We make small geared drives for robot builders, who fit one at each joint of walking robots, arms and steering gear. They need a strong digital metal gear servo that drops into the standard frame, takes a position command and holds it. It will see dust, splashes and stalls against obstacles.

It fits a 41 × 21 mm frame opening and is screwed down through four 4.4 mm holes on 48.5 × 10 mm. The output stands on the long centreline, 14 mm inward of the nearer pair of holes. Customers' horns need a 25-tooth spline, 5.9 mm outside, with an M3 screw. The 300 mm lead ends in a JR plug. Pulses of 500 to 2,500 µs set the angle.

We can pay for dedicated tooling. Our finest gear cutter is module 0.3, and we can't grind or hone bores under 3 mm.

| Need | Target |
|---|---|
| Volume | 50,000 a year |
| Stall torque, 7.4 V | 3.48 N m (35 kg cm) |
| Rated torque | 1.16 N m (4.7 kg at 25 mm) |
| Free speed, 7.4 V | 312°/s |
| Travel | 180° |
| Play at the output | 0.5° at most |
| Side load at the spline's end, stalled | 139 N |
| Supply | 5 to 8.4 V, 5 A at most |
| Held stall | cuts its own torque within 10 s |
| Sealing | IP54 |
| Depth below the frame's face | 35 mm at most |
| Height above it | 18 mm at most |
| Mass | 85 g at most |
| Factory cost | USD 12 at most |

## Design

**355:1 in a 21 mm slot**

The opening fixes the plan. I take a case 40.6 × 20.6 mm at its widest, which leaves 0.2 mm a side. With walls a little over 1 mm, the inside is about 38 × 18 mm.

The cost aim points to a brushed iron-core motor and a potentiometer instead of a brushless motor and a magnetic encoder. A bought motor 17 mm across and 19 mm long gives 13 mN m stalled at 3.9 A and runs at 18,500 rpm on 7.4 V. If four greased meshes pass 76%, I need 3.48 / (0.013 × 0.76) = 352:1.

Three stages would take 7.1:1 each. On a 9-tooth pinion at module 0.3, our finest, that is a 64-tooth wheel over 19 mm across, which doesn't fit. So there are four stages: 9:50, 11:49 and 12:48 at module 0.3, and 12:43 at module 0.4, together 354.7:1. The last stage is coarser because it carries 3.48 N m / 8.6 mm = 405 N. Its 17.6 mm wheel fills the width.

In one line the centre distances add up to 8.85 + 9 + 9 + 11 = 37.85 mm, and with the motor and the output wheel at the ends the train is about 55 mm long. I fold it over two fixed 2 mm pins. The centre pin, 11 mm from the output, carries gears 1 and 3. The second pin, 9 mm further on, carries gear 2. That puts the second pin 0.15 mm off the motor's axis, and in 18 mm of width neither the 17 mm motor nor the 15 mm wheel on that pin can move clear of the other. The pin therefore stands on a hood in the gear plate, above the motor pinion. Wheel 2 has to mesh below the hood's top, so it is a bell that reaches down round it.

The board could lie under the motor, but 1 mm of board with 2 mm of parts on each side would take the depth from 30.9 to 35.9 mm, over the limit. It goes beside the motor, under the potentiometer.

**Gears without a ground bore**

Each compound gear is a pinion with a wheel on its end. A press fit would close the 2 mm bore, and we can't hone it open again. Instead, the pinion's own teeth are turned down to a stub, and the wheel has a matching broached bore with 0.02 mm of play all round. The teeth carry the torque, and retaining compound holds the wheel on. Bores are reamed to 2.01 mm in gears 2 and 3 and 2.03 mm in gear 1, then gauged after hardening.

The gears are stainless 420, turned and hobbed. All are hardened except wheel 1, a 1.1 mm disc that would warp in the quench and carries only about 10 N. The motor pinion is brass, pressed on the shaft. The output gear starts as a metal-injection-moulded blank, because its spline and the potentiometer's key slot then come from the tool. Its wheel teeth are hobbed and its bearing seats ground.

**What a stall does to the output**

The last mesh pushes with 405 / cos 20° = 431 N. A stall against a 25 mm horn adds 139 N at the spline's end. The bearings' mid-planes are 10.1 mm apart, with the horn's force 7.95 mm above the upper one. In the worst directions the upper bearing takes 139 × 18.05/10.1 + 431 × 2.55/10.1 = 357 N, and the lower one 109 + 322 = 431 N. A full 8.4 V raises these by 8.4/7.4, to 405 and 489 N. The upper bearing is 6 × 13 × 3.5 mm, rated 440 N static. The same size below would be overloaded at 8.4 V, so the lower one is 7 × 14 × 3.5 mm, rated 510 N. It sits in a skirt under the output wheel, close to the mesh.

The lower bearing's inner ring stands on a 7 mm spigot of the gear plate, bored 2.6 mm for the potentiometer's shaft. With 431 N acting 1.75 mm above its root, it bears about 23 MPa in bending and an estimated 65 MPa in its root fillet. If tests bear that out, it allows a moulded plate of PA6-GF30 where a milled aluminium one would cost more. The spigot and the seats of bushes and motor are milled after moulding in one holding, so that they set the gear centres.

The pins stand in brass bushes. The plate's bushes, bored 1.975 mm, grip the pins' feet. The cover's slide over their heads.

**Heat, water and the case**

A stall turns 7.4 V × 3.9 A = 29 W into heat, and nylon round the motor would hold it in. The middle storey is therefore aluminium 6063, with a 17.2 mm cradle and a soft sealant to the can. Its section is the same all the way up, so each case is a slice of an extrusion, recessed at both ends and anodised. Milling the whole case from solid would spend the cost aim on chips. The covers are moulded PA6-GF30, half the density of aluminium. The top one also has its bearing and bush seats milled in one holding.

A silicone ring, 0.8 mm high in a 0.6 mm rebate, seals each joint. There is an O-ring on the shaft and one under each of the six outside screw heads. A rubber boot closes the lead's notch.

**Wires and assembly**

The potentiometer sits under the plate on the output's own axis and is keyed into the output gear by a split blade, so it reads the output directly. It has 220° of track and no stops. Its three wires are folded in the bay, so the board can lie beside the case while they are soldered. No wire inside the case moves in use.

Both outer rings are pressed in on the bench and both inner rings slide on, so no press goes through the balls. Gear 1 is tilted 22° to pass under the hood, and the centre pin is pressed through it. Motor and potentiometer are screwed to the plate, which drops into the case. Gear 2, the output and gear 3 follow, then the seal, the top cover and two M1.6 screws. From below go the second seal, board, boot and bottom cover, held by four 32 mm screws that form their threads in the top cover. Removing these four opens the electronics without disturbing the gears.

**Check against the brief**

- Stall torque: 13 mN m × 354.7 × 0.76 = 3.50 N m on paper. The efficiency is assumed, so to be tested. Under 75.5%, the motor must be stronger.
- Rated torque: a third of stall, so about a ninth of the heat, 3 W. To be tested for temperature.
- Speed: 18,500 / 354.7 = 52.2 rpm, or 313°/s on paper. That leaves almost no margin for the motor's tolerance, and 0.04 mN m of drag at its shaft takes it under 312. It needs a motor wound faster for the same stall torque, then a test.
- Travel: met, 180° within the 220° track.
- Command: the scale of 500 to 2,500 µs is up to the controller's program, which isn't shown, so to be tested.
- Play: missed in ordinary production. The teeth give 0.21°, and with pins, bushes and bearings I estimate 0.48° at the drawn sizes. In the middle of our usual tolerances it is nearer 0.9°, so the target needs gauging and sorting. Which parts to sort, into which size classes and at what yield, has still to be worked out, and the model has no such classes.
- Side load: the bearings take 405 N on 440 and 489 N on 510 at 8.4 V, but at 80% efficiency the lower one would be overloaded. The controller must limit the current, which isn't in the design yet. The nylon spigot, at an estimated 65 MPa in its root fillet on 7.4 V, is to be tested.
- Supply: met for current, 3.9 × 8.4/7.4 = 4.4 A, only when stalled. A reversal at speed can draw nearly twice that, so it needs the same limit. Running at 5 V is to be tested.
- Held stall: the controller is set to open the bridge after 8 s, and also above 70 °C. To be tested.
- IP54: to be tested.
- Frame, holes, spline and plug: met, with the output 14.15 mm inward of the holes for 14 asked. The boot stands 5.4 mm out, so the servo is tilted in, boot first.
- Depth and height: met, 30.9 mm below the frame's face, including screw heads 0.3 mm proud, and 15.4 mm above.
- Mass: estimated at 67 g, perhaps 73 g with the heavy output gear and bearings. To be weighed, but under 85 g either way.
- Cost: not costed. The brushed motor, potentiometer, moulded covers and plate, and sliced extrusion serve it.
- Volume: to be tested on the line. 50,000 a year carries the moulds and the extrusion die.

Some weak spots stay open. At stall, 431 N on 5 mm of face, with flank radii of 0.82 and 2.94 mm, gives about 2,200 MPa of contact pressure, so repeated stalls will wear out the last mesh. A larger wheel doesn't fit, so a wider face, in the 2.6 mm of spare height, has to be worked out. The centre pin bears an estimated 980 MPa then (its fatigue has to be worked out), and the nylon spigot gives an estimated 0.06 mm. There is no brake: if the supply is cut or the controller opens the bridge, the joint lets go, and a loaded arm can fall on someone. The data sheet must say so, and call for a stop, spring or counterweight on any arm that could hurt someone as it drops. The buyer has yet to be asked whether that is enough.

design.py (build123d, millimetres) builds the pieces and their assembly, and ends with product, the parts list, where each made piece names the folder of its shop programs. Its other words: bodies: what moves as one, the first standing still; joins: how the copies of a body hold; joints: a tree, each at 0 in the pose drawn; couples: gears, screws, belts and cables; cables: drawn only; order: each copy with the way it comes from, and how far; show: about six seconds of the product at work; yearly: how many are made in a year; spec: the ratings, loads, sizes and flows of such a product; turn: leaves its place by turning; drives: what moves each axis; tools: tool points with their payload. Part 1 of 2:

FILE: design.py
"""Digital servo: 35 kg cm, 180 degrees, cored motor, four steel spur stages.

The case pieces are drawn upright: x along the case with the lead at -x, z along the output axis from the underside.
"""
import math
from functools import cache

from build123d import *


# Storeys of the case
BOTTOM_TOP = 5.3
MIDDLE_TOP = 26.8
SHOULDER = 38.0
ROOF = 40.7
COLLAR_TOP = 41.6
SPLINE_TOP = 46.0
DRAFT = 0.6

# Axes along the case
OUTPUT_X = -10.1
SCREW_X, SCREW_Y = 17.8, 7.8
TOP_SCREW_X, TOP_SCREW_Y = -3.4, 8.1
CORNERS = [(sx * SCREW_X, sy * SCREW_Y) for sx in (-1, 1) for sy in (-1, 1)]
TOP_SCREWS = [(TOP_SCREW_X, sy * TOP_SCREW_Y) for sy in (1, -1)]

# Stages from the motor out, 355 : 1, no finer than a module 0.3 hob: module, pinion teeth, wheel teeth, pinion's shift (the wheel's is its negative)
STAGES = {1: (0.3, 9, 50, 0.5), 2: (0.3, 11, 49, 0.4), 3: (0.3, 12, 48, 0.5), 4: (0.4, 12, 43, 0.5)}
CENTRES = {k: m * (small + large) / 2 for k, (m, small, large, _) in STAGES.items()}
RATIOS = {k: large / small for k, (_, small, large, _) in STAGES.items()}
TOPPING = {1: 0.06, 2: 0, 3: 0, 4: 0}  # off a pinion's diameter, for a tip land of a quarter module
PINION_D = {k: m * (small + 2 + 2 * shift) - TOPPING[k] for k, (m, small, _, shift) in STAGES.items()}
WHEEL_D = {k: m * (large + 2 - 2 * shift) for k, (m, _, large, shift) in STAGES.items()}
PRESSURE_ANGLE = 20
THINNING = {1: (0.015, 0.045), 2: (0.015, 0.015), 3: (0.012, 0.012), 4: (0.01, 0.01)}
CENTRE_X = OUTPUT_X + CENTRES[4]
SECOND_X = CENTRE_X + CENTRES[3]
MOTOR_X = CENTRE_X + CENTRES[1]

# Compound gears: wheel n is keyed on the turned-down teeth of pinion n
PINION_Z = {1: 24.7, 2: 31.4, 3: 28.0}
PINION_LENGTH = {1: 3.3, 2: 4.7, 3: 8.1}
TIP_CHAMFER = {1: 0.3, 2: 0.15, 3: 0.15}  # leads the teeth into mesh; pinion 1 passes the output wheel by 0.13 in plan, and by 0.28 where it can rise beside it
STUB_LENGTH = {1: 1.1, 2: 1.6, 3: 2.8}
STUB_D = {1: 3.5, 2: 3.8, 3: 5.2}
STUB_PLAY = 0.04  # filled with retaining compound, which cures in a centring jig: a press fit would close the bore on its pin
WHEEL_Z = {1: 24.7, 2: 26.1, 3: 33.3}
WHEEL_FACE = {1: 1.1, 2: 1.6, 3: 2.7}
BELL_D, BELL_BORE, BELL_H, BELL_CHAMFER = 10.0, 8.0, 6.9, 0.4
BELL_HOLLOW = BELL_H - STUB_LENGTH[2] + 0.1  # only the pinion's stub runs on the bush
GEAR_BORE = {1: 2.03, 2: 2.01, 3: 2.01}  # the slow gears run closest, since their play shows at the output; too small to grind, so reamed to size, hardened in vacuum and gauged
MOTOR_PINION_Z, MOTOR_PINION_LENGTH, MOTOR_PINION_BORE = 23.9, 2.4, 1.45
LEAD_IN, MOULDED_LEAD_IN, INSIDE_R = 0.15, 0.3, 0.35

# Gear pins: pressed into the plate's flanged bushes, which clamp their feet, and a sliding fit in the cover's. The centre pin bears 320 MPa at rated torque and 980 stalled
PIN_D, END_FLOAT = 2.0, 0.15
CENTRE_PIN_LENGTH, CENTRE_PIN_Z, SECOND_PIN_LENGTH, SECOND_PIN_Z = 16, 22.5, 10, 28.8
BUSH_D, BUSH_SEAT, BUSH_LENGTH, FLANGE_T, BUSH_END_ROOM = 5.04, 5.0, 2.6, 0.4, 0.15
PLATE_BUSH, COVER_BUSH = (1.975, 6.4), (2.01, 7.0)  # bore (H8) and flange, which tells them apart; the press alone holds the second pin above the motor's shaft
UPPER_BUSH_Z = PINION_Z[3] + PINION_LENGTH[3] + END_FLOAT
BUSH_SEAT_TOP = UPPER_BUSH_Z + BUSH_LENGTH + BUSH_END_ROOM

# Output gear; the spline is the 25T servo standard, with an M3 horn screw
OUTPUT_Z, OUTPUT_FACE, OUTPUT_FLOAT = PINION_Z[3], 5.0, 0.15
SKIRT_D, SKIRT_H = 15.6, 1.8  # holds the lower bearing below the mesh, close to the gear plate
NECK_D, NECK_ROOT_R = 6.8, 0.3  # turned true to the journal, 0.25 clear of wheel 3
UNDERCUT_D, UNDERCUT_L, RAMP_H = 5.85, 0.6, 0.6  # grinding relief at the shoulder, and the ramp that leads O-ring and bearing onto the journal
SPLINE_D, SPLINE_ROOT_D, SPLINE_TEETH, SPLINE_LAND, SPLINE_DRAFT = 5.9, 5.3, 25, 0.14, 0.5
SPLINE_LENGTH, SPLINE_CHAMFER = 4.4, 0.5  # the teeth are moulded, and end on the ramp in place of a cutter's run-out
HORN_THREAD, HORN_TAP_DRILL, HORN_THREAD_DEPTH, HORN_DRILL_DEPTH, HORN_MOUTH = 3.0, 2.5, 6.0, 7.5, 3.5
KEY_WIDTH, KEY_LENGTH, KEY_DEPTH = 1.6, 2.6, 1.8  # slot for the potentiometer's blade
RELIEF_D, RELIEF_DEPTH, HUB_D, GEAR_WEB_T = 12.4, 0.2, 5.2, 2.0
# Stalled, the last mesh gives 430 N; with 139 N on a 25 mm horn, pulling the worst way, the upper bearing takes 360 N and the lower 430 N
UPPER_BEARING, UPPER_BEARING_Z = (6, 13, 3.5), 36.3  # 618/6, static rating 440 N
LOWER_BEARING, LOWER_BEARING_Z = (7, 14, 3.5), OUTPUT_Z - SKIRT_H  # 618/7, static rating 510 N
SHOULDER_Z, UPPER_SEAT_TOP = UPPER_BEARING_Z - OUTPUT_FLOAT, UPPER_BEARING_Z + UPPER_BEARING[2]
KEY_Z = LOWER_BEARING_Z + LOWER_BEARING[2] + RELIEF_DEPTH
# Both outer rings are pressed in on the bench, and both inner rings slide on, so that no press goes through the balls
RING_PLAY, GEAR_SEAT_PRESS, COVER_SEAT_PRESS = 0.005, 0.01, 0.04
JOURNAL_D, GEAR_SEAT_D, COVER_SEAT_D = UPPER_BEARING[0] - RING_PLAY, LOWER_BEARING[1] - GEAR_SEAT_PRESS, UPPER_BEARING[1] - COVER_SEAT_PRESS

# Top cover
TOP_L, TOP_W, TOP_R, TOP_DRAFT = 40.6, 20.6, 1.3, 1.0
TAB_Z, TAB_T, TAB_SPAN, TAB_W, TAB_R, TAB_DRAFT = 30.6, 2.5, 55.2, 19.0, 0.9, 3
TAB_HOLE_D, TAB_PITCH_X, TAB_PITCH_Y = 4.4, 48.5, 10.0  # standard servo mounting pattern
RIB_LENGTH, RIB_H, RIB_T, RIB_R = 4.5, 2.1, 1.2, 0.4
FOOT_BLEND, TAB_BLEND, NOTCH_BLEND = 0.35, 0.4, 0.5
PLATEAU_FOOT = (-18.9, 18.8, 19.1, 1.6)  # from x, to x, width, corner radius
PLATEAU_CREST = (-18.5, 17.0, 17.9, 1.4)
SLOPE_X, SLOPE, EDGE_R = 3.5, 3.5, 0.35
COLLAR_FOOT_D, COLLAR_TOP_D, COLLAR_R, SHAFT_HOLE_D = 11.2, 9.6, 1.0, 6.2
LABEL_L, LABEL_W, LABEL_R, LABEL_T, LABEL_AT, LABEL_RECESS = 11.4, 15.8, 1.2, 0.1, 7.0, 0.15
NOTCH_D, HEAD_WELL_D, TOP_SCREW_SEAT, TOP_SCREW_HOLE = 3.9, 3.4, 37.6, 1.8
CEILING, CORING_TOP, PILLAR_D, CORNER_BOSS_D = UPPER_BUSH_Z + FLANGE_T, 38.7, 4.4, 4.2
CORING_X, CORING_W, BUSH_BOSS_D, WEB_T = (-0.5, 16.0), 14.8, 8.0, 1.2
TOP_GLAND_D = 2.6
PILOT_HOLE_D, PILOT_HOLE_TOP = 1.75, 34.2
GLAND_D, GLAND_TOP, RING_RELIEF_D, RING_RELIEF_DEPTH = 7.25, 40.85, 10.6, 0.15
GEAR_ROOM = 0.2
PAD_H, SIDE_PAD_L, SIDE_PAD_X, END_PAD_L, END_PAD_Y = 0.09, 4.0, 14.0, 3.0, 4.5

# Seat of the gear plate and the bottom cover's pilots in the middle case, and the seal rebates
SEAT_L, SEAT_W, SEAT_R, SEAT_PLAY = 38.0, 18.0, 1.3, 0.1
SEAL_W, SEAL_H, REBATE_DEPTH = 0.6, 0.8, 0.6
REBATE, SEAL_PATH = (39.5, 19.5, 1.6), (38.7, 18.7, 1.4)  # length, width, corner radius

# Middle case
CASE_L, CASE_W, CASE_R, CASE_WALL = 40.2, 20.2, 1.4, 1.2
CRADLE_BORE, CRADLE_WALL, HORN_X, HORN_GAP = 17.2, 1.2, 15.8, 12.4
CHANNEL_D, CHANNEL_BOSS_D, CHANNEL_SLIT, SIDE_RIB_D = 2.2, 4.4, 1.5, 3.4
PILOT_DEPTH, BAY_END = 1.3, -0.5
TOP_THREAD, TOP_TAP_DRILL, TOP_THREAD_DEPTH, TOP_DRILL_DEPTH = 1.6, 1.25, 4.0, 4.8

# Gear plate
PLATE_Z, RIM_TOP, RIM_T = 22.0, 27.7, 0.8
PLATE_FLOOR, HOOD_TOP, PLATE_PARTING = PINION_Z[1] - FLANGE_T, PINION_Z[2] - FLANGE_T, PLATE_Z + MOULDED_LEAD_IN
HOOD_D, HOOD_DRAFT, HOOD_CEILING, HOOD_SEAT_Z = 7.4, 1, 27.2, PINION_Z[2] - BUSH_LENGTH - BUSH_END_ROOM
MOTOR_SEAT_D = 4.5  # milled through the hood in the same holding as the pins' seats
GATE_NOTCH_DEPTH, GATE_NOTCH_W = 1.2, 4.8  # sinks the gate's vestige below the end face that locates the plate
# At the worst stall the lower bearing's spigot bears 23 MPa in bending, 65 in its fillet, and gives 0.06. Wheel 1 takes a flat off the side that the mesh never loads
OUTPUT_BOSS_D, INNER_SHOULDER_D, POT_BORE = 9.6, 8.4, 2.6
SPIGOT_D, SPIGOT_TOP, SPIGOT_CHAMFER, SPIGOT_ROOT_R = LOWER_BEARING[0] - RING_PLAY, LOWER_BEARING_Z + LOWER_BEARING[2] - 0.1, 0.3, 0.2
STAY_T, STAY_TOP, STAYS, STAY_SPREAD = 1.6, LOWER_BEARING_Z - 0.4, 3, 150
POT_RING_WALL, POT_RING_H, POT_BOSS_D, POT_SCREW_R, POT_SCREW_ANGLE, POT_PILOT_D = 1.0, 2.0, 3.4, 6.75, 28, 1.4
POT_NIP = 0.1  # the bosses stop short of the potentiometer's back, so that the screw heads clamp it
POT_SCREWS = [(OUTPUT_X + s * POT_SCREW_R * math.cos(math.radians(POT_SCREW_ANGLE)), s * POT_SCREW_R * math.sin(math.radians(POT_SCREW_ANGLE))) for s in (1, -1)]

# Bottom cover
FLOOR_T, BOTTOM_WALL, BOTTOM_DRAFT = 1.4, 1.4, 1.0
HEAD_SEAT, HEAD_RECESS_R, HEAD_WALL = 1.15, 1.9, 0.65
HEAD_GLAND_D, HEAD_GLAND_DEPTH = 3.0, 0.32
PILOT_H, PILOT_R, POST_XS, POST_T, POST_REACH = 1.0, 2.4, (-13.0, -3.4), 1.2, 1.7
POST_GAP = 0.15  # a thick board can't hold the cover off its seal
BACKSTOP_GAP, BACKSTOP_T = 0.05, 1.2  # a wall behind the boot's flange, so that the boot can't be pushed in

# Boot, lead and plug; the plug is the JR servo standard, three sockets at 2.54 mm
LEAD_Z, WIRE_D = 4.0, 1.2
BOOT_FOOT, BOOT_ROOT, BOOT_TIP, BOOT_BEVEL, BOOT_LENGTH, BOOT_R = (6.3, 3.6), (6.7, 3.9), (5.6, 2.7), 1.0, 5.4, 0.4
BOOT_NOTCH, BOOT_FLANGE, BOOT_FLANGE_T, BOOT_SQUEEZE = (4.7, 2.3), (7.2, 4.0), 1.2, 0.3  # the foot overlaps the notch by 0.8
BOOT_NECK_L = BOTTOM_WALL - BOOT_SQUEEZE / 2  # foot and flange grip the wall between them
PLUG_L, PLUG_W, PLUG_T, PLUG_PITCH = 14.0, 7.9, 2.6, 2.54
PLUG_AT, PLUG_HEADING, PLUG_LEAN = (42, -62, 4.1), 67, 13
SOCKET_SIZE, SOCKET_LENGTH, PLUG_NOSE = 1.7, 10.0, 0.8
LOOP = [(-30.5, -5.5, 10), (-36, -10, 9), (-48, -16, 6.5), (-57, -18, 4.5), (-68, -19, 2.5),
        *[(x, y, 1.5 * WIRE_D) for x, y in ((-77, -20), (-82, -23), (-93, -36), (-94.5, -42), (-95, -56), (-96.5, -79), (-94.5, -85), (-83, -97), (-78, -100),
                                           (-52, -108), (-42, -112.5), (-36, -113.5), (-17, -110.5), (-11, -107.5), (0, -97.5), (11.5, -89), (20, -84))],
        (28, -77.5, 3), (36, -71.5, 3.5)]

# Bought units
MOTOR_D, MOTOR_LENGTH, MOTOR_PILOT_D, MOTOR_SHAFT_D, MOTOR_SCREW_Y, MOTOR_TAG_Y = 17.0, 19.0, 4.49, 1.5, 5.5, 4.5
MOTOR_WALL, MOTOR_BOSS_H, ARMATURE_D, TAG_LENGTH = 2.5, 1.0, 11.6, 1.3
POT_D, POT_H, POT_FLAT, POT_SHAFT_D, POT_TAG_X, POT_TAG_LENGTH = 10.0, 4.0, 4.4, 2.4, -3.0, 1.5
BLADE_SPRING, BLADE_SLIT, BLADE_SLIT_DEPTH = 0.05, 0.4, 5.0  # the split blade springs into its slot, without play
CASE_THREAD, CASE_HEAD, POT_THREAD, PAN_HEAD, HEAD_CORD, SHAFT_CORD = 2, (3.7, 1.45), 1.7, (3.2, 1.3), 0.4, 0.8
CASE_SCREW_LENGTH, TOP_SCREW_LENGTH, MOTOR_SCREW_LENGTH, POT_SCREW_LENGTH = 32, 18, 4, 4

# Control board
BOARD_Z, BOARD_T, BOARD_X, BOARD_W, BOARD_NOTCH_R = 9.0, 1.0, (-18.8, -0.7), 17.6, 1.4
LEAD_PADS = [(-13.6, y) for y in (-2.54, 0, 2.54)]  # signal, supply, ground
MOTOR_PADS = [(-2.2, y) for y in (3.3, -3.3)]
POT_PADS = [(-16.9, y) for y in (-1.8, 0, 1.8)]  # 2.8 V, wiper, ground
POWER_HOLE, SIGNAL_HOLE = 1.0, 0.7

UP = (Align.CENTER, Align.CENTER, Align.MIN)
DOWN = (Align.CENTER, Align.CENTER, Align.MAX)


def lean(height, angle=DRAFT):
    """What a drafted wall gains or loses over a height."""
    return height * math.tan(math.radians(angle))


def rounded(length, width, radius, z, x=0, y=0):
    with BuildSketch(Plane.XY.offset(z)) as outline:
        with Locations((x, y)):
            RectangleRounded(length, width, radius)
    return outline.sketch


def discs(diameter, z, places):
    with BuildSketch(Plane.XY.offset(z)) as outline:
        with Locations(*places):
            Circle(diameter / 2)
    return outline.sketch


def corner_cuts(radius, z):
    """Four cuts that wrap the case screws and open toward the corners."""
    size = 8
    reach = size / 2 - radius
    with BuildSketch(Plane.XY.offset(z)) as outline:
        with GridLocations(2 * (SCREW_X + reach), 2 * (SCREW_Y + reach), 2, 2):
            RectangleRounded(size, size, radius)
    return outline.sketch


def tapered(outline, height, angle):
    """An outline raised (or sunk) by height; its walls lean in by angle, or out if that is negative."""
    solids = []
    for face in outline.faces():
        with BuildPart() as prism:
            extrude(face, amount=abs(height), dir=(0, 0, height))
            walls = [f for f in prism.faces() if abs(f.normal_at().Z) < 0.5]
            draft(walls, Plane(origin=face.center(), z_dir=(0, 0, height)), angle)
        solids += prism.solids()
    return solids


def toothed(teeth, module, shift, thinning, tip_d=None):
    """Involute teeth, the first on +X; tip_d tops them."""
    alpha = math.radians(PRESSURE_ANGLE)
    pitch_r = module * teeth / 2
    base_r, root_r = pitch_r * math.cos(alpha), pitch_r + module * (shift - 1.25)
    tip_r = tip_d / 2 if tip_d else pitch_r + module * (shift + 1)
    foot_r = max(base_r, root_r)

    def flank(r, side):
        roll = math.acos(min(base_r / r, 1))
        half = (math.pi / 2 + 2 * shift * math.tan(alpha) - thinning / module) / teeth + math.tan(alpha) - alpha - math.tan(roll) + roll
        return Vector(r * math.cos(half), side * r * math.sin(half))

    step, waist_r = 360 / teeth, foot_r + 0.4 * (tip_r - foot_r)
    with BuildLine() as tooth:
        for side in (-1, 1):
            ThreePointArc(*(flank(r, side) for r in (foot_r, waist_r, tip_r)))
            if root_r < base_r:
                Line(flank(root_r, side), flank(foot_r, side))
        ThreePointArc(flank(tip_r, -1), (tip_r, 0), flank(tip_r, 1))
        ThreePointArc(flank(root_r, 1), Vector(root_r, 0).rotate(Axis.Z, step / 2), flank(root_r, -1).rotate(Axis.Z, step))
    with BuildSketch() as outline:
        make_face([edge.rotate(Axis.Z, k * step) for k in range(teeth) for edge in tooth.edges()])
    return outline.sketch


def pinion_teeth(stage, tip_d=None):
    module, teeth, _, shift = STAGES[stage]
    return toothed(teeth, module, shift, THINNING[stage][0], tip_d or PINION_D[stage])


def wheel_teeth(stage):
    module, _, teeth, shift = STAGES[stage]
    return toothed(teeth, module, -shift, THINNING[stage][1])


def stub_socket(n):
    """The broached bore of wheel n: its pinion's topped teeth, with play for the bond."""
    return offset(pinion_teeth(n + 1, tip_d=STUB_D[n]).face(), STUB_PLAY / 2, kind=Kind.INTERSECTION, mode=Mode.PRIVATE)


def half_section(*points):
    """A section to revolve about Z, from (radius, z) points."""
    with BuildSketch(Plane.XZ) as section:
        with BuildLine():
            Polyline(*points, close=True)
        make_face()
    return section.sketch


def roof_slope():
    """The falling part of the roof, which carries the label."""
    return Plane(origin=(SLOPE_X, 0, ROOF), x_dir=(1, 0, -lean(1, SLOPE)), z_dir=(lean(1, SLOPE), 0, 1))


@cache
def gear_room():
    # The hollow of the top cover
    height = CEILING - RIM_TOP
    with BuildPart() as posts:
        add(tapered(discs(CORNER_BOSS_D, RIM_TOP, CORNERS), height, -DRAFT))
        add(tapered(discs(PILLAR_D, RIM_TOP, TOP_SCREWS), height, -DRAFT))
        add(tapered(discs(WHEEL_D[3] + 2 * GEAR_ROOM, CEILING, [(CENTRE_X, 0)]), -height, -DRAFT), mode=Mode.SUBTRACT)
    with BuildSketch(Plane.XY.offset(CEILING)) as coring:
        with Locations((sum(CORING_X) / 2, 0)):
            Rectangle(CORING_X[1] - CORING_X[0], CORING_W)
            Rectangle(TOP_L, WEB_T, mode=Mode.SUBTRACT)
        with Locations((CENTRE_X, 0), (SECOND_X, 0)):
            Circle(BUSH_BOSS_D / 2, mode=Mode.SUBTRACT)
        fillet(coring.vertices(), 0.6)
    with BuildPart() as room:
        add(tapered(rounded(SEAT_L, SEAT_W, SEAT_R, MIDDLE_TOP), CEILING - MIDDLE_TOP, DRAFT))
        fillet(room.edges().group_by(Axis.Z)[-1], INSIDE_R)
        add(posts.part, mode=Mode.SUBTRACT)
        # Pads that take the gear plate's rim without play
        for s, t in ((1, 1), (1, -1), (-1, 1), (-1, -1)):
            for pad in (rounded(SIDE_PAD_L, 1, 0.3, MIDDLE_TOP, s * SIDE_PAD_X, t * (SEAT_W / 2 + 0.5 - PAD_H)),
                        rounded(1, END_PAD_L, 0.3, MIDDLE_TOP, s * (SEAT_L / 2 + 0.5 - PAD_H), t * END_PAD_Y)):
                add(tapered(pad, CEILING - MIDDLE_TOP, -DRAFT), mode=Mode.SUBTRACT)
        add(tapered(coring.sketch, CORING_TOP - CEILING, DRAFT))
        # The output wheel takes a little out of the posts and walls round it
        mouth_d = WHEEL_D[4] + 2 * (GEAR_ROOM + lean(OUTPUT_Z + OUTPUT_FACE - MIDDLE_TOP))
        add(tapered(discs(mouth_d, MIDDLE_TOP, [(OUTPUT_X, 0)]), CEILING - MIDDLE_TOP, DRAFT))
    return room.part


@cache
def make_top_cover():
    with BuildPart() as plateau:
        for (x0, x1, width, radius), z in ((PLATEAU_FOOT, SHOULDER), (PLATEAU_CREST, ROOF)):
            with BuildSketch(Plane.XY.offset(z)):
                with Locations(((x0 + x1) / 2, 0)):
                    RectangleRounded(x1 - x0, width, radius)
        loft(ruled=True)
        split(bisect_by=roof_slope(), keep=Keep.BOTTOM)
        # Notches of the top screws, blended into the flanks
        add(tapered(discs(NOTCH_D, SHOULDER, TOP_SCREWS), ROOF - SHOULDER, -3), mode=Mode.SUBTRACT)
        fillet([e for e in plateau.edges() if e.bounding_box().size.Z > 1 and abs(e.center().X - TOP_SCREW_X) < NOTCH_D and abs(e.center().Y) > TOP_SCREW_Y + 0.5], NOTCH_BLEND)
        crest = [e for e in plateau.edges() if e.bounding_box().min.Z > SHOULDER + 1 and not (abs(e.center().X - SLOPE_X) < 0.01)]
        fillet(crest, EDGE_R)
    with BuildSketch(Plane.XZ) as collar_section:
        skirt_r = COLLAR_FOOT_D / 2 + 0.8
        Polygon((0, ROOF - 0.5), (skirt_r, ROOF - 0.5), (skirt_r, ROOF), (COLLAR_FOOT_D / 2, ROOF), (COLLAR_TOP_D / 2, COLLAR_TOP), (0, COLLAR_TOP), align=None)
        fillet([v for v in collar_section.vertices() if 0 < v.X < skirt_r - 0.1], COLLAR_R)
    with BuildPart() as collar:
        revolve(collar_section.sketch)
    with BuildPart() as ribs:
        with BuildSketch(Plane.XZ):
            with Locations((0, TAB_Z + TAB_T - RIB_H / 2)):
                Trapezoid(TOP_L + 3 * RIB_LENGTH, 1.5 * RIB_H + 0.2, math.degrees(math.atan2(RIB_H, RIB_LENGTH)), align=(Align.CENTER, Align.MIN))
        extrude(amount=RIB_T / 2, both=True)
        fillet([e for e in ribs.edges() if e.bounding_box().size.Z > RIB_H], RIB_R)
        split(bisect_by=Plane.XY.offset(TAB_Z + TAB_T - 0.1))
    with BuildPart() as tabs:
        add(tapered(rounded(TAB_SPAN, TAB_W, TAB_R, TAB_Z), TAB_T, TAB_DRAFT))
        fillet(tabs.edges().group_by(Axis.Z)[-1], 0.2)
        with Locations((0, 0, TAB_Z)), GridLocations(TAB_PITCH_X, TAB_PITCH_Y, 2, 2):
            Cone(TAB_HOLE_D / 2, TAB_HOLE_D / 2 + lean(TAB_T), TAB_T, align=UP, mode=Mode.SUBTRACT)
    with BuildPart() as cover:
        add(tapered(rounded(TOP_L, TOP_W, TOP_R, TAB_Z), SHOULDER - TAB_Z, TOP_DRAFT))
        fillet(cover.edges().group_by(Axis.Z)[-1], 0.25)
        add(tapered(rounded(TOP_L, TOP_W, TOP_R, TAB_Z), MIDDLE_TOP - TAB_Z, DRAFT))
        add(plateau.part)
        # Blends at the foot of the plateau and at the roots of the tabs
        ledge = cover.faces().filter_by(Plane.XY).filter_by_position(Axis.Z, SHOULDER - 0.01, SHOULDER + 0.01)[0]
        fillet(ledge.inner_wires()[0].edges(), FOOT_BLEND)
        add(tabs.part)
        fillet([e for e in cover.edges().filter_by_position(Axis.Z, TAB_Z + TAB_T - 0.01, TAB_Z + TAB_T + 0.01).filter_by(Axis.Y) if abs(e.center().X) < TOP_L / 2], TAB_BLEND)
        add(ribs.part)
        with Locations((OUTPUT_X, 0)):
            add(collar.part)
        with BuildSketch(roof_slope()):
            with Locations((LABEL_AT, 0)):
                RectangleRounded(LABEL_L + 0.3, LABEL_W + 0.3, LABEL_R + 0.15)
        extrude(amount=-LABEL_RECESS, taper=2 * SLOPE, mode=Mode.SUBTRACT)
        add(gear_room(), mode=Mode.SUBTRACT)
        # Wells and holes of the top screws
        extrude(discs(HEAD_WELL_D, TOP_SCREW_SEAT, TOP_SCREWS), amount=SHOULDER + FOOT_BLEND - TOP_SCREW_SEAT, mode=Mode.SUBTRACT)
        add(tapered(discs(TOP_SCREW_HOLE + 0.1, RIM_TOP, TOP_SCREWS), TOP_SCREW_SEAT - RIM_TOP, DRAFT), mode=Mode.SUBTRACT)
        extrude(discs(TOP_GLAND_D, TOP_SCREW_SEAT, TOP_SCREWS), amount=-HEAD_GLAND_DEPTH, mode=Mode.SUBTRACT)
        # Pilot holes of the case screws
        add(tapered(discs(PILOT_HOLE_D, RIM_TOP, CORNERS), PILOT_HOLE_TOP - RIM_TOP, DRAFT), mode=Mode.SUBTRACT)
        with Locations(*[(x, y, RIM_TOP) for x, y in CORNERS]):
            Cone(PILOT_HOLE_D / 2 + 0.2, PILOT_HOLE_D / 2 - 0.1, 0.45, align=UP, mode=Mode.SUBTRACT)
        # Bearing seat, O-ring gland and shaft hole
        with Locations((OUTPUT_X, 0, CEILING)):
            Cone(COVER_SEAT_D / 2 + 0.2, COVER_SEAT_D / 2, MOULDED_LEAD_IN, align=UP, mode=Mode.SUBTRACT)
            for diameter, top in ((COVER_SEAT_D, UPPER_SEAT_TOP), (RING_RELIEF_D, UPPER_SEAT_TOP + RING_RELIEF_DEPTH), (GLAND_D, GLAND_TOP), (SHAFT_HOLE_D, COLLAR_TOP)):
                Cylinder(diameter / 2, top - CEILING, align=UP, mode=Mode.SUBTRACT)
        # Bush seats
        with Locations((CENTRE_X, 0, CEILING), (SECOND_X, 0, CEILING)):
            Cone(BUSH_SEAT / 2 + 0.2, BUSH_SEAT / 2, MOULDED_LEAD_IN, align=UP, mode=Mode.SUBTRACT)
            Cylinder(BUSH_SEAT / 2, BUSH_SEAT_TOP - CEILING, align=UP, mode=Mode.SUBTRACT)
    return cover.part


def make_label():
    with BuildPart() as label:
        extrude(rounded(LABEL_L, LABEL_W, LABEL_R, 0), amount=LABEL_T)
    return label.part


@cache
def case_profile():
    # The extruded section of the middle case: a bay for the electronics and a cradle for the motor
    with BuildSketch() as hollow:
        RectangleRounded(CASE_L - 2 * CASE_WALL, CASE_W - 2 * CASE_WALL, CHANNEL_D / 2)
        with Locations((MOTOR_X, 0)):
            Circle(CRADLE_BORE / 2 + CRADLE_WALL, mode=Mode.SUBTRACT)
            Rectangle(SCREW_X - CHANNEL_D / 2 - MOTOR_X, CASE_W, align=(Align.MIN, Align.CENTER), mode=Mode.SUBTRACT)
        with Locations(*CORNERS[:2]):
            Circle(CHANNEL_BOSS_D / 2, mode=Mode.SUBTRACT)
        with Locations(*TOP_SCREWS):
            Circle(SIDE_RIB_D / 2, mode=Mode.SUBTRACT)
        for x, y in CORNERS[:2]:
            with Locations(Location((x, y), -math.copysign(45, y))):
                Circle(CHANNEL_D / 2)
                Rectangle(CHANNEL_BOSS_D, CHANNEL_SLIT, align=(Align.MIN, Align.CENTER))
        with Locations((MOTOR_X, 0)):
            Circle(CRADLE_BORE / 2)
        with Locations((SCREW_X, 0)):
            SlotCenterToCenter(2 * SCREW_Y, CHANNEL_D, rotation=90)
            Rectangle(SCREW_X - HORN_X, HORN_GAP, align=(Align.MAX, Align.CENTER))
        # The wedges between cradle and side walls are filled to a round root
        fillet([v for v in hollow.vertices() if 0 < v.X < MOTOR_X and abs(v.Y) > SCREW_Y], 0.8)
    with BuildSketch() as profile:
        RectangleRounded(CASE_L, CASE_W, CASE_R)
        add(hollow.sketch, mode=Mode.SUBTRACT)
    return profile.sketch


@cache
def make_middle_case():
    with BuildPart() as case:
        with BuildSketch(Plane.XY.offset(BOTTOM_TOP)):
            add(case_profile())
        extrude(amount=MIDDLE_TOP - BOTTOM_TOP)
        # From above: seat of the gear plate, seal rebate, and the threads of the top screws
        extrude(rounded(SEAT_L, SEAT_W, SEAT_R, PLATE_Z), amount=MIDDLE_TOP - PLATE_Z, mode=Mode.SUBTRACT)
        extrude(rounded(*REBATE, MIDDLE_TOP), amount=-REBATE_DEPTH, mode=Mode.SUBTRACT)
        extrude(discs(TOP_THREAD, PLATE_Z, TOP_SCREWS), amount=-TOP_THREAD_DEPTH, mode=Mode.SUBTRACT)
        extrude(discs(TOP_TAP_DRILL, PLATE_Z, TOP_SCREWS), amount=-TOP_DRILL_DEPTH, mode=Mode.SUBTRACT)
        # From below: seal rebate, seat of the bottom cover's pilots, and the board's bay
        extrude(rounded(*REBATE, BOTTOM_TOP), amount=REBATE_DEPTH, mode=Mode.SUBTRACT)
        extrude(rounded(SEAT_L, SEAT_W, SEAT_R, BOTTOM_TOP), amount=PILOT_DEPTH, mode=Mode.SUBTRACT)
        bay_l = SEAT_L / 2 + BAY_END
        extrude(rounded(bay_l, SEAT_W, SEAT_R, BOTTOM_TOP, x=BAY_END - bay_l / 2), amount=BOARD_Z + BOARD_T - BOTTOM_TOP, mode=Mode.SUBTRACT)
    return case.part


def boot_notch():
    with BuildPart() as notch:
        with BuildSketch(Plane.YZ.offset(-CASE_L / 2)):
            with Locations((0, BOTTOM_TOP)):
                Trapezoid(*BOOT_NOTCH, 88, align=(Align.CENTER, Align.MIN), rotation=180)
        extrude(amount=BOOT_NECK_L + BOOT_FLANGE_T + 2 * BACKSTOP_T)
    return notch.part


@cache
def make_bottom_cover():
    depth = BOTTOM_TOP - FLOOR_T
    with BuildPart() as room:
        add(tapered(rounded(CASE_L - 2 * BOTTOM_WALL, CASE_W - 2 * BOTTOM_WALL, 1, BOTTOM_TOP), -depth, BOTTOM_DRAFT))
        add(tapered(corner_cuts(HEAD_RECESS_R + HEAD_WALL, BOTTOM_TOP), -depth, -DRAFT), mode=Mode.SUBTRACT)
        fillet(room.edges().group_by(Axis.Z)[0], INSIDE_R)
    # Pilots that centre the cover in the middle case, inside the seal
    with BuildPart() as pilots:
        extrude(rounded(SEAT_L - SEAT_PLAY, SEAT_W - SEAT_PLAY, SEAT_R, BOTTOM_TOP), amount=PILOT_H)
        chamfer(pilots.edges().group_by(Axis.Z)[-1], 0.3)
        extrude(corner_cuts(PILOT_R, BOTTOM_TOP), amount=PILOT_H, mode=Mode.INTERSECT)
        extrude(corner_cuts(CHANNEL_D / 2, BOTTOM_TOP), amount=PILOT_H, mode=Mode.SUBTRACT)
    with BuildPart() as cover:
        add(tapered(rounded(CASE_L, CASE_W, CASE_R, BOTTOM_TOP), -BOTTOM_TOP, BOTTOM_DRAFT))
        fillet(cover.edges().group_by(Axis.Z)[0], EDGE_R)
        add(tapered(corner_cuts(HEAD_RECESS_R, HEAD_SEAT), -HEAD_SEAT, -2), mode=Mode.SUBTRACT)
        add(room.part, mode=Mode.SUBTRACT)
        add(pilots.part)
        # Posts that trap the board
        for x in POST_XS:
            for side in (-1, 1):
                y = side * (SEAT_W - SEAT_PLAY - POST_REACH) / 2
                add(tapered(rounded(POST_T, POST_REACH, 0.3, FLOOR_T, x, y), BOARD_Z - POST_GAP - FLOOR_T, DRAFT))
        # The wall behind the boot's flange runs from one corner block to the other
        backstop_x = -CASE_L / 2 + BOOT_NECK_L + BOOT_FLANGE_T + BACKSTOP_GAP + BACKSTOP_T / 2
        add(tapered(rounded(BACKSTOP_T, 2 * SCREW_Y - CHANNEL_D, 0.3, FLOOR_T, backstop_x), depth, DRAFT))
        extrude(discs(CHANNEL_D, HEAD_SEAT, CORNERS), amount=BOTTOM_TOP - HEAD_SEAT, mode=Mode.SUBTRACT)
        extrude(discs(HEAD_GLAND_D, HEAD_SEAT, CORNERS), amount=HEAD_GLAND_DEPTH, mode=Mode.SUBTRACT)
        add(boot_notch(), mode=Mode.SUBTRACT)
    return cover.part


def lead_section():
    """The three bonded wires, across x."""
    with BuildSketch(Plane.YZ) as section:
        with GridLocations(WIRE_D, 0, 3, 1):
            Circle(WIRE_D / 2)
        Rectangle(2 * WIRE_D, WIRE_D / 2)
    return section.sketch


@cache
def make_boot():
    """Along -x from the outer face of the case, about the lead."""
    with BuildPart() as boot:
        for size, x in ((BOOT_FOOT, 0), (BOOT_ROOT, -BOOT_BEVEL), (BOOT_TIP, -BOOT_LENGTH)):
            with BuildSketch(Plane.YZ.offset(x)):
                RectangleRounded(*size, BOOT_R)
        loft(ruled=True)
        # The flange holds it in the notch, and the squeeze on the neck closes it on the lead
        with BuildSketch(Plane.YZ):
            with Locations((0, BOTTOM_TOP - BOOT_NOTCH[1] / 2 - LEAD_Z)):
                Rectangle(BOOT_NOTCH[0] + BOOT_SQUEEZE, BOOT_NOTCH[1] + BOOT_SQUEEZE)
        extrude(amount=BOOT_NECK_L)
        with BuildSketch(Plane.YZ.offset(BOOT_NECK_L)):
            RectangleRounded(*BOOT_FLANGE, BOOT_R)
        extrude(amount=BOOT_FLANGE_T)
        extrude(lead_section(), amount=BOOT_LENGTH, both=True, mode=Mode.SUBTRACT)
    return boot.part


@cache
def plate_window():
    # The window under the hood that gear 1 reaches through; it follows the wheel, and leaves the motor's seat two thirds round
    height = HOOD_CEILING - PLATE_Z
    with BuildPart() as window:
        add(tapered(discs(HOOD_D + 0.2, PLATE_Z, [(SECOND_X, 0)]), height, HOOD_DRAFT))
        add(tapered(discs(WHEEL_D[1] + 2 * GEAR_ROOM, HOOD_CEILING, [(CENTRE_X, 0)]), -height, -DRAFT), mode=Mode.INTERSECT)
    return window.part


def wheel_1_room():
    # What wheel 1 takes off the output's boss and spigot, about the output's axis
    return tapered(discs(WHEEL_D[1] + 2 * GEAR_ROOM, PLATE_FLOOR, [(CENTRES[4], 0)]), SPIGOT_TOP - PLATE_FLOOR, -DRAFT)


@cache
def make_gear_plate():
    length, width = SEAT_L - SEAT_PLAY, SEAT_W - SEAT_PLAY
    stay_l, spigot_r = width / 2 - 0.4, SPIGOT_D / 2
    with BuildPart() as tray:
        add(tapered(rounded(length - 2 * RIM_T, width - 2 * RIM_T, 1, PLATE_FLOOR), RIM_TOP - PLATE_FLOOR, -DRAFT))
        fillet(tray.edges().group_by(Axis.Z)[0], INSIDE_R)
        add(tapered(corner_cuts(CHANNEL_D / 2 + 1.1, PLATE_FLOOR), RIM_TOP - PLATE_FLOOR, DRAFT), mode=Mode.SUBTRACT)
    with BuildSketch(Plane.XZ) as boss_section:
        Polygon((0, PLATE_FLOOR), (OUTPUT_BOSS_D / 2, PLATE_FLOOR), (INNER_SHOULDER_D / 2, LOWER_BEARING_Z), (spigot_r, LOWER_BEARING_Z), (spigot_r, SPIGOT_TOP), (0, SPIGOT_TOP), align=None)
        root, tip = boss_section.vertices().group_by(Axis.X)[1].sort_by(Axis.Y)
        fillet(root, SPIGOT_ROOT_R)
        chamfer(boss_section.vertices().sort_by_distance(tip)[0], SPIGOT_CHAMFER)
    with BuildPart() as output_boss:
        revolve(boss_section.sketch)
        with PolarLocations(0, STAYS, 180 - STAY_SPREAD / 2, STAY_SPREAD, endpoint=True):
            add(tapered(rounded(stay_l, STAY_T, 0.1, PLATE_FLOOR, x=stay_l / 2), STAY_TOP - PLATE_FLOOR, DRAFT))
        add(wheel_1_room(), mode=Mode.SUBTRACT)
    with BuildPart() as plate:
        add(tapered(rounded(length, width, SEAT_R, PLATE_PARTING), RIM_TOP - PLATE_PARTING, DRAFT))
        add(tapered(rounded(length, width, SEAT_R, PLATE_PARTING), -MOULDED_LEAD_IN, 45))
        chamfer(plate.edges().group_by(Axis.Z)[-1], MOULDED_LEAD_IN)
        add(tray.part, mode=Mode.SUBTRACT)
        with Locations((OUTPUT_X, 0)):
            add(output_boss.part)
        add(tapered(discs(HOOD_D, PLATE_Z, [(SECOND_X, 0)]), HOOD_TOP - PLATE_Z, HOOD_DRAFT))
        add(plate_window(), mode=Mode.SUBTRACT)
        # Bush seats, and the motor's seat, which runs on up round its pinion
        for x, bottom, top in ((CENTRE_X, PLATE_Z, PLATE_FLOOR), (SECOND_X, HOOD_SEAT_Z, HOOD_TOP)):
            with Locations((x, 0, top)):
                Cylinder(BUSH_SEAT / 2, top - bottom, align=DOWN, mode=Mode.SUBTRACT)
                Cone(BUSH_SEAT / 2, BUSH_SEAT / 2 + 0.2, MOULDED_LEAD_IN, align=DOWN, mode=Mode.SUBTRACT)
        with Locations((MOTOR_X, 0, PLATE_Z)):
            Cylinder(MOTOR_SEAT_D / 2, HOOD_SEAT_Z - PLATE_Z, align=UP, mode=Mode.SUBTRACT)
            Cone(MOTOR_SEAT_D / 2 + 0.2, MOTOR_SEAT_D / 2, MOULDED_LEAD_IN, align=UP, mode=Mode.SUBTRACT)
        # Ring and screw bosses of the potentiometer
        add(tapered(discs(POT_D + 0.1 + 2 * POT_RING_WALL, PLATE_Z, [(OUTPUT_X, 0)]), -POT_RING_H, DRAFT))
        add(tapered(discs(POT_BOSS_D, PLATE_Z, POT_SCREWS), POT_NIP - POT_H, DRAFT))
        with BuildSketch(Plane.XY.offset(PLATE_Z)):
            with Locations((OUTPUT_X, 0)):
                add(pot_outline(0.05))
        extrude(amount=-POT_RING_H, mode=Mode.SUBTRACT)
        extrude(discs(POT_PILOT_D, PLATE_Z - POT_H, POT_SCREWS), amount=POT_SCREW_LENGTH + 0.6, mode=Mode.SUBTRACT)
        add(tapered(discs(POT_BORE, SPIGOT_TOP, [(OUTPUT_X, 0)]), PLATE_Z - SPIGOT_TOP, -DRAFT), mode=Mode.SUBTRACT)
        # Ways for the motor, case and top screws
        extrude(discs(TOP_SCREW_HOLE, PLATE_Z, [(MOTOR_X, MOTOR_SCREW_Y), (MOTOR_X, -MOTOR_SCREW_Y)]), amount=PLATE_FLOOR - PLATE_Z, mode=Mode.SUBTRACT)
        add(tapered(corner_cuts(CHANNEL_D / 2, PLATE_Z), RIM_TOP - PLATE_Z, -DRAFT), mode=Mode.SUBTRACT)
        for x, y in TOP_SCREWS:
            add(tapered(rounded(2, 4, 0.9, PLATE_Z, x, y + math.copysign(1, y)), RIM_TOP - PLATE_Z, -DRAFT), mode=Mode.SUBTRACT)
        # Notch for the gate
        add(tapered(rounded(2 * GATE_NOTCH_DEPTH, GATE_NOTCH_W, INSIDE_R, PLATE_Z, length / 2), RIM_TOP - PLATE_Z, -DRAFT), mode=Mode.SUBTRACT)
    return plate.part


@cache
def spline():
    """The 25T serration, from z = 0 up, with its draft, its ramp and its chamfered end."""
    step, tip_r, root_r = 360 / SPLINE_TEETH, SPLINE_D / 2, SPLINE_ROOT_D / 2
    land = math.degrees(SPLINE_LAND / SPLINE_D)
    tooth = ((tip_r, -land), (tip_r, land), (root_r, step / 2 - land), (root_r, step / 2 + land))
    with BuildSketch() as outline:
        Polygon(*[Vector(r, 0).rotate(Axis.Z, k * step + angle) for k in range(SPLINE_TEETH) for r, angle in tooth], align=None)
    with BuildPart() as teeth:
        add(tapered(outline.sketch, SPLINE_LENGTH, SPLINE_DRAFT))
        revolve(half_section((tip_r - SPLINE_CHAMFER, SPLINE_LENGTH), (tip_r, SPLINE_LENGTH - SPLINE_CHAMFER), (tip_r, SPLINE_LENGTH)), mode=Mode.SUBTRACT)
        Cone(JOURNAL_D / 2, root_r - 0.05, RAMP_H, align=UP)
    return teeth.part


def gear_hollow():
    # Above the lower bearing: relief for its inner ring, the cored web, and the slot for the potentiometer's blade
    key_z, web_z = KEY_Z - OUTPUT_Z, OUTPUT_FACE - GEAR_WEB_T
    seat_top, outer_r, hub_r = key_z - RELIEF_DEPTH, RELIEF_D / 2, HUB_D / 2
    with BuildSketch(Plane.XZ) as section:
        Polygon((0, seat_top), (outer_r, seat_top), (outer_r - 0.1, web_z), (hub_r + 0.1, web_z), (hub_r, key_z), (0, key_z), align=None)
        fillet(section.vertices().group_by(Axis.Y)[-1], 0.6)
    with BuildPart() as hollow:
        revolve(section.sketch)
        extrude(rounded(KEY_LENGTH, KEY_WIDTH, 0.2, key_z), amount=KEY_DEPTH)
    return hollow.part


@cache
def make_output_gear():
    """From the wheel's underside at z = 0."""
    shoulder, top = SHOULDER_Z - OUTPUT_Z, SPLINE_TOP - OUTPUT_Z
    spline_z, journal_r, seat_r, seat_top = top - SPLINE_LENGTH, JOURNAL_D / 2, GEAR_SEAT_D / 2, LOWER_BEARING[2] - SKIRT_H
    with BuildPart() as gear:
        extrude(wheel_teeth(4), amount=OUTPUT_FACE)
        revolve(half_section((0, OUTPUT_FACE), (NECK_D / 2, OUTPUT_FACE), (NECK_D / 2, shoulder), (UNDERCUT_D / 2, shoulder), (UNDERCUT_D / 2, shoulder + UNDERCUT_L / 2),
                             (journal_r, shoulder + UNDERCUT_L), (journal_r, spline_z), (0, spline_z)))
        fillet(gear.edges().filter_by_position(Axis.Z, OUTPUT_FACE - 0.01, OUTPUT_FACE + 0.01).sort_by(SortBy.LENGTH)[-1], NECK_ROOT_R)
        Cylinder(SKIRT_D / 2, SKIRT_H, align=DOWN)
        with Locations((0, 0, spline_z)):
            add(spline())
        # Thread of the horn screw
        with Locations((0, 0, top)):
            Cylinder(HORN_THREAD / 2, HORN_THREAD_DEPTH, align=DOWN, mode=Mode.SUBTRACT)
            Cylinder(HORN_TAP_DRILL / 2, HORN_DRILL_DEPTH, align=DOWN, mode=Mode.SUBTRACT)
            Cone(HORN_THREAD / 2, HORN_MOUTH / 2, (HORN_MOUTH - HORN_THREAD) / 2, align=DOWN, mode=Mode.SUBTRACT)
        # Seat of the lower bearing
        revolve(half_section((0, -SKIRT_H), (seat_r + LEAD_IN, -SKIRT_H), (seat_r, LEAD_IN - SKIRT_H), (seat_r, seat_top), (0, seat_top)), mode=Mode.SUBTRACT)
        add(gear_hollow(), mode=Mode.SUBTRACT)
    return gear.part


@cache
def pinion(n):
    # Pinion n drives stage n + 1. Its teeth are topped at z = 0, where its wheel sits
    length, stub_r, tip_r, bevel, far = PINION_LENGTH[n], STUB_D[n] / 2, PINION_D[n + 1] / 2, TIP_CHAMFER[n], PINION_D[n + 1]
    with BuildPart() as gear:
        extrude(pinion_teeth(n + 1), amount=length)
        revolve(half_section((stub_r - LEAD_IN, 0), (stub_r, LEAD_IN), (stub_r, STUB_LENGTH[n]), (far, STUB_LENGTH[n]), (far, 0)), mode=Mode.SUBTRACT)
        revolve(half_section((tip_r - bevel, length), (tip_r + bevel, length - 2 * bevel), (tip_r + bevel, length)), mode=Mode.SUBTRACT)
        Cylinder(GEAR_BORE[n] / 2, length, align=UP, mode=Mode.SUBTRACT)
    return gear.part


def make_pinion_1():
    return pinion(1)


def make_pinion_2():
    return pinion(2)


def make_pinion_3():
    return pinion(3)


@cache
def flat_wheel(n):
    with BuildPart() as gear:
        extrude(wheel_teeth(n), amount=WHEEL_FACE[n])
        extrude(stub_socket(n), amount=WHEEL_FACE[n], mode=Mode.SUBTRACT)
    return gear.part


def make_wheel_1():
    return flat_wheel(1)


@cache
def make_wheel_2():
    # A bell that reaches down round the hood of the gear plate
    with BuildPart() as gear:
        extrude(wheel_teeth(2), amount=WHEEL_FACE[2])
        Cylinder(BELL_D / 2, BELL_H, align=UP)
        chamfer(gear.edges().group_by(Axis.Z)[-1], BELL_CHAMFER)
        Cylinder(BELL_BORE / 2, BELL_HOLLOW, align=UP, mode=Mode.SUBTRACT)
        extrude(stub_socket(2), amount=BELL_H, mode=Mode.SUBTRACT)
    return gear.part


def make_wheel_3():
    return flat_wheel(3)


def make_motor_pinion():
    with BuildPart() as gear:
        extrude(pinion_teeth(1), amount=MOTOR_PINION_LENGTH)
        Cylinder(MOTOR_PINION_BORE / 2, MOTOR_PINION_LENGTH, align=UP, mode=Mode.SUBTRACT)
    return gear.part


def bush(bore, flange_d):
    # The flange's face is at z = 0
    # Its body is knurled and drawn plain
    with BuildPart() as sleeve:
        Cylinder(BUSH_D / 2, BUSH_LENGTH, align=DOWN)
        chamfer(sleeve.edges().sort_by(Axis.Z)[0], LEAD_IN)
        Cylinder(flange_d / 2, FLANGE_T, align=DOWN)
        Cylinder(bore / 2, BUSH_LENGTH, align=DOWN, mode=Mode.SUBTRACT)
        Cone(bore / 2, bore / 2 + LEAD_IN, LEAD_IN, align=DOWN, mode=Mode.SUBTRACT)
    return sleeve.part


def make_plate_bush():
    return bush(*PLATE_BUSH)


def make_pin_bush():
    return bush(*COVER_BUSH)


def make_case_seal():
    # Moulded to the rebate's shape, so that its corners stay outside the case screws
    path = rounded(*SEAL_PATH, 0).wire()
    with BuildPart() as seal:
        with BuildSketch(Plane(origin=path @ 0, x_dir=(0, 0, 1), z_dir=path % 0)):
            SlotOverall(SEAL_H, SEAL_W)
        sweep(path=path)
    return seal.part


def board_outline():
    with BuildSketch() as outline:
        with Locations((sum(BOARD_X) / 2, 0)):
            RectangleRounded(BOARD_X[1] - BOARD_X[0], BOARD_W, SEAT_R)
        add(corner_cuts(BOARD_NOTCH_R, 0), mode=Mode.SUBTRACT)
    return outline.sketch


def make_board():
    with BuildPart() as board:
        extrude(board_outline(), amount=BOARD_T)
        extrude(discs(POWER_HOLE, 0, LEAD_PADS + MOTOR_PADS), amount=BOARD_T, mode=Mode.SUBTRACT)
        extrude(discs(SIGNAL_HOLE, 0, POT_PADS), amount=BOARD_T, mode=Mode.SUBTRACT)
    return board.part


# Bought parts


def make_motor_can():
    # Front face at z = 0
    with BuildPart() as can:
        Cylinder(MOTOR_D / 2, MOTOR_LENGTH, align=DOWN)
        fillet(can.edges().filter_by(GeomType.CIRCLE), 0.5)
        Cylinder(MOTOR_PILOT_D / 2, MOTOR_BOSS_H, align=UP)
        with Locations((0, 0, -MOTOR_LENGTH)):
            Cylinder(MOTOR_PILOT_D / 2, MOTOR_BOSS_H, align=DOWN)
            with GridLocations(0, 2 * MOTOR_TAG_Y, 1, 2):
                Box(0.3, 1.5, TAG_LENGTH, align=DOWN)
        with Locations((0, 0, -MOTOR_WALL)):
            Cylinder(ARMATURE_D / 2 + 0.2, MOTOR_LENGTH - 2 * MOTOR_WALL, align=DOWN, mode=Mode.SUBTRACT)
        with Locations((0, 0, MOTOR_BOSS_H)):
            Cylinder(MOTOR_SHAFT_D / 2 + 0.02, MOTOR_LENGTH + MOTOR_BOSS_H, align=DOWN, mode=Mode.SUBTRACT)
        with GridLocations(0, 2 * MOTOR_SCREW_Y, 1, 2):
            Cylinder(TOP_THREAD / 2, MOTOR_WALL - 0.2, align=DOWN, mode=Mode.SUBTRACT)
    return can.part

def make_motor_rotor():
    tip = MOTOR_PINION_Z + MOTOR_PINION_LENGTH - PLATE_Z
    with BuildPart() as rotor:
        with Locations((0, 0, tip)):
            Cylinder(MOTOR_SHAFT_D / 2, tip + MOTOR_LENGTH - 0.2, align=DOWN)
        chamfer(rotor.edges().filter_by(GeomType.CIRCLE), LEAD_IN)
        with Locations((0, 0, -MOTOR_WALL - 0.05)):
            Cylinder(1.8, MOTOR_LENGTH - 2 * MOTOR_WALL - 0.1, align=DOWN)
        with Locations((0, 0, -MOTOR_WALL - 0.8)):
            Cylinder(ARMATURE_D / 2, 10.5, align=DOWN)
    return rotor.part


def pot_outline(play=0):
    """Round, with a flat that clocks it."""
    with BuildSketch() as outline:
        Circle(POT_D / 2 + play)
        with Locations((0, -POT_FLAT - play)):
            Rectangle(POT_D, POT_D, align=(Align.CENTER, Align.MAX), mode=Mode.SUBTRACT)
    return outline.sketch


def make_pot_body():
    # Mounting face at z = 0
    with BuildPart() as pot:
        extrude(pot_outline(), amount=-POT_H)
        with Locations(*[(POT_TAG_X, y, -POT_H) for _, y in POT_PADS]):
            Box(0.3, 0.9, POT_TAG_LENGTH, align=DOWN)
        Cylinder(POT_SHAFT_D / 2 + 0.02, 1, align=DOWN, mode=Mode.SUBTRACT)
        with Locations((0, 0, -1)):
            Cylinder(3.6, 2, align=DOWN, mode=Mode.SUBTRACT)
    return pot.part


def make_pot_shaft():
    blade_z = KEY_Z - 0.2 - PLATE_Z
    with BuildPart() as shaft:
        with Locations((0, 0, -1.05)):
            Cylinder(3.5, 1.9, align=DOWN)
            Cylinder(POT_SHAFT_D / 2, 1.05 + blade_z + KEY_DEPTH, align=UP)
        with Locations((0, 0, blade_z)), GridLocations(0, KEY_WIDTH + BLADE_SPRING + 1, 1, 2):
            Box(POT_SHAFT_D, 1, KEY_DEPTH, align=UP, mode=Mode.SUBTRACT)
        chamfer(shaft.edges().group_by(Axis.Z)[-1], LEAD_IN)
        with Locations((0, 0, blade_z + KEY_DEPTH)):
            Box(POT_SHAFT_D, BLADE_SLIT, BLADE_SLIT_DEPTH, align=DOWN, mode=Mode.SUBTRACT)
    return shaft.part


def make_inner_ring(bore, outside, width):
    with BuildPart() as ring:
        Cylinder(bore / 2 + (outside - bore) / 7, width, align=UP)
        Cylinder(bore / 2, width, align=UP, mode=Mode.SUBTRACT)
        chamfer(ring.edges().filter_by(GeomType.CIRCLE).group_by(SortBy.RADIUS)[0], LEAD_IN)
    return ring.part


def make_outer_ring(bore, outside, width):
    # The balls and cage are one solid with the ring
    ring_t = (outside - bore) / 7
    with BuildPart() as ring:
        Cylinder(outside / 2, width, align=UP)
        chamfer(ring.edges().filter_by(GeomType.CIRCLE), LEAD_IN)
        Cylinder(bore / 2 + ring_t + 0.02, width, align=UP, mode=Mode.SUBTRACT)
        with Locations((0, 0, 0), (0, 0, width)):
            Cylinder(outside / 2 - ring_t, 0.3, mode=Mode.SUBTRACT)
    return ring.part


def make_pin(length):
    with BuildPart() as pin:
        Cylinder(PIN_D / 2, length, align=UP)
        chamfer(pin.edges().filter_by(GeomType.CIRCLE), 0.2)
    return pin.part


def make_screw(d, length, head_d, head_h, washer_d=0):
    """Pan head with a cross recess; the shank points to -z."""
    with BuildPart() as screw:
        Cylinder(head_d / 2, head_h, align=UP)
        fillet(screw.edges().sort_by(Axis.Z)[-1], 0.6 * head_h)
        if washer_d:
            Cylinder(washer_d / 2, 0.3, align=UP)
        Cylinder(d / 2, length, align=DOWN)
        chamfer(screw.edges().sort_by(Axis.Z)[0], 0.12 * d)
        for plane in (Plane.XZ, Plane.YZ):
            with BuildSketch(plane):
                with Locations((0, head_h)):
                    Trapezoid(0.55 * head_d, 0.7 * head_h, 55, align=(Align.CENTER, Align.MIN), rotation=180)
            extrude(amount=0.12 * d, both=True, mode=Mode.SUBTRACT)
    return screw.part


def make_o_ring(bore, cord):
    with BuildPart() as ring:
        Torus((bore + cord) / 2, cord / 2)
    return ring.part


def make_plug():
    """Along +x from the face that the wires enter; the sockets stand one above the other."""
    ways = [(0, k * PLUG_PITCH) for k in (-1, 0, 1)]
    with BuildPart() as plug:
        Box(PLUG_L, PLUG_T, PLUG_W, align=(Align.MIN, Align.CENTER, Align.CENTER))
        chamfer(plug.edges().filter_by(Axis.X).group_by(Axis.Y)[-1], 0.3)
        for size, start, depth in ((SOCKET_SIZE + 0.1, 0, PLUG_L - PLUG_NOSE), (0.9, 0, PLUG_L), (1.5, PLUG_L - 0.3, 0.3)):
            with BuildSketch(Plane.YZ.offset(start)):
                with Locations(*ways):
                    Rectangle(size, size)
            extrude(amount=depth, mode=Mode.SUBTRACT)
        # Windows with the latch fingers
        with BuildSketch(Plane.XZ.offset(-PLUG_T / 2)):
            with Locations(*[(PLUG_L / 2 - 0.5, z) for _, z in ways]):
                Rectangle(6, SOCKET_SIZE + 0.1)
            with Locations(*[(PLUG_L / 2 - 1.5, z) for _, z in ways]):
                Rectangle(4, 1.1, mode=Mode.SUBTRACT)
        extrude(amount=PLUG_T / 2, mode=Mode.SUBTRACT)
    return plug.part


def make_socket():
    """A crimp contact for a 0.64 mm square pin."""
    with BuildPart() as socket:
        Box(SOCKET_LENGTH, SOCKET_SIZE, SOCKET_SIZE, align=(Align.MIN, Align.CENTER, Align.CENTER))
        with Locations((SOCKET_LENGTH, 0, 0)):
            Box(6, 0.64, 0.64, align=(Align.MAX, Align.CENTER, Align.CENTER), mode=Mode.SUBTRACT)
    return socket.part


LYING = Location((0, 0, TOP_W / 2), (90, 0, 0))
PLUG_PLACE = Location(PLUG_AT, (0, 0, PLUG_HEADING)) * Rotation(-PLUG_LEAN, 0, 0)
SOCKET_X = PLUG_L - PLUG_NOSE - SOCKET_LENGTH


def place(x=0, y=0, z=0, turn=0, over=False):
    return LYING * Location((x, y, z), (0, 0, turn)) * Rotation(180 if over else 0, 0, 0)


def point(x, y, z):
    return list(place(x, y, z).position)


def way(x, y, z):
    return [x, -z, y]


def meshed(stage, wheel_turn, side):
    """How far the stage's pinion is turned to mesh with its wheel; side is the angle at which it stands from the wheel."""
    return (side + 180 + 180 / STAGES[stage][1] - (wheel_turn - side) * RATIOS[stage]) % (360 / STAGES[stage][1])


TURN_3 = meshed(4, 0, 0)
TURN_2 = meshed(3, TURN_3, 0)
TURN_1 = meshed(2, TURN_2, 180)

if __name__ == "__main__":
    plate_bush, pin_bush, seal, socket = make_plate_bush(), make_pin_bush(), make_case_seal(), make_socket()
    head_ring, top_ring = make_o_ring(CASE_THREAD, HEAD_CORD), make_o_ring(TOP_THREAD, HEAD_CORD)
    case_screw = make_screw(CASE_THREAD, CASE_SCREW_LENGTH, *CASE_HEAD)
    top_screw = make_screw(TOP_THREAD, TOP_SCREW_LENGTH, *PAN_HEAD)
    motor_screw = make_screw(TOP_THREAD, MOTOR_SCREW_LENGTH, *PAN_HEAD)
    pot_screw = make_screw(POT_THREAD, POT_SCREW_LENGTH, 3, 1.2, washer_d=4.5)
    assembly = Compound(children=[
        place() * make_middle_case(),  # Middle case-1
        place() * make_top_cover(),  # Top cover-1
        place() * make_bottom_cover(),  # Bottom cover-1
        place() * make_gear_plate(),  # Gear plate-1
        LYING * roof_slope().location * Pos(LABEL_AT, 0, -LABEL_RECESS) * make_label(),  # Label-1
        place(-CASE_L / 2, 0, LEAD_Z) * make_boot(),  # Cable boot-1
        place(z=BOARD_Z) * make_board(),  # Control board-1
        place(OUTPUT_X, 0, OUTPUT_Z) * make_output_gear(),  # Output gear-1
        place(CENTRE_X, 0, PINION_Z[3] + PINION_LENGTH[3], TURN_3, over=True) * make_pinion_3(),  # Pinion 3-1
        place(CENTRE_X, 0, WHEEL_Z[3], TURN_3) * make_wheel_3(),  # Wheel 3-1
        place(SECOND_X, 0, PINION_Z[2], TURN_2) * make_pinion_2(),  # Pinion 2-1
        place(SECOND_X, 0, WHEEL_Z[2], TURN_2) * make_wheel_2(),  # Wheel 2-1
        place(CENTRE_X, 0, PINION_Z[1], TURN_1) * make_pinion_1(),  # Pinion 1-1
        place(CENTRE_X, 0, WHEEL_Z[1], TURN_1) * make_wheel_1(),  # Wheel 1-1
        place(MOTOR_X, 0, MOTOR_PINION_Z, meshed(1, TURN_1, 0)) * make_motor_pinion(),  # Motor pinion-1
        place(MOTOR_X, 0, PLATE_Z) * make_motor_can(),  # Motor can-1
        place(MOTOR_X, 0, PLATE_Z) * make_motor_rotor(),  # Motor rotor-1
        place(OUTPUT_X, 0, PLATE_Z) * make_pot_body(),  # Potentiometer-1
        place(OUTPUT_X, 0, PLATE_Z) * make_pot_shaft(),  # Potentiometer shaft-1
        place(OUTPUT_X, 0, UPPER_BEARING_Z) * make_inner_ring(*UPPER_BEARING),  # Upper bearing inner ring-1
        place(OUTPUT_X, 0, UPPER_BEARING_Z) * make_outer_ring(*UPPER_BEARING),  # Upper bearing outer ring-1
        place(OUTPUT_X, 0, LOWER_BEARING_Z) * make_inner_ring(*LOWER_BEARING),  # Lower bearing inner ring-1
        place(OUTPUT_X, 0, LOWER_BEARING_Z) * make_outer_ring(*LOWER_BEARING),  # Lower bearing outer ring-1
        place(CENTRE_X, 0, CENTRE_PIN_Z) * make_pin(CENTRE_PIN_LENGTH),  # Centre pin-1
        place(SECOND_X, 0, SECOND_PIN_Z) * make_pin(SECOND_PIN_LENGTH),  # Second pin-1
        *[place(x, 0, z) * plate_bush for x, z in ((CENTRE_X, PINION_Z[1]), (SECOND_X, PINION_Z[2]))],  # Plate bush
        *[place(x, 0, UPPER_BUSH_Z, over=True) * pin_bush for x in (CENTRE_X, SECOND_X)],  # Pin bush
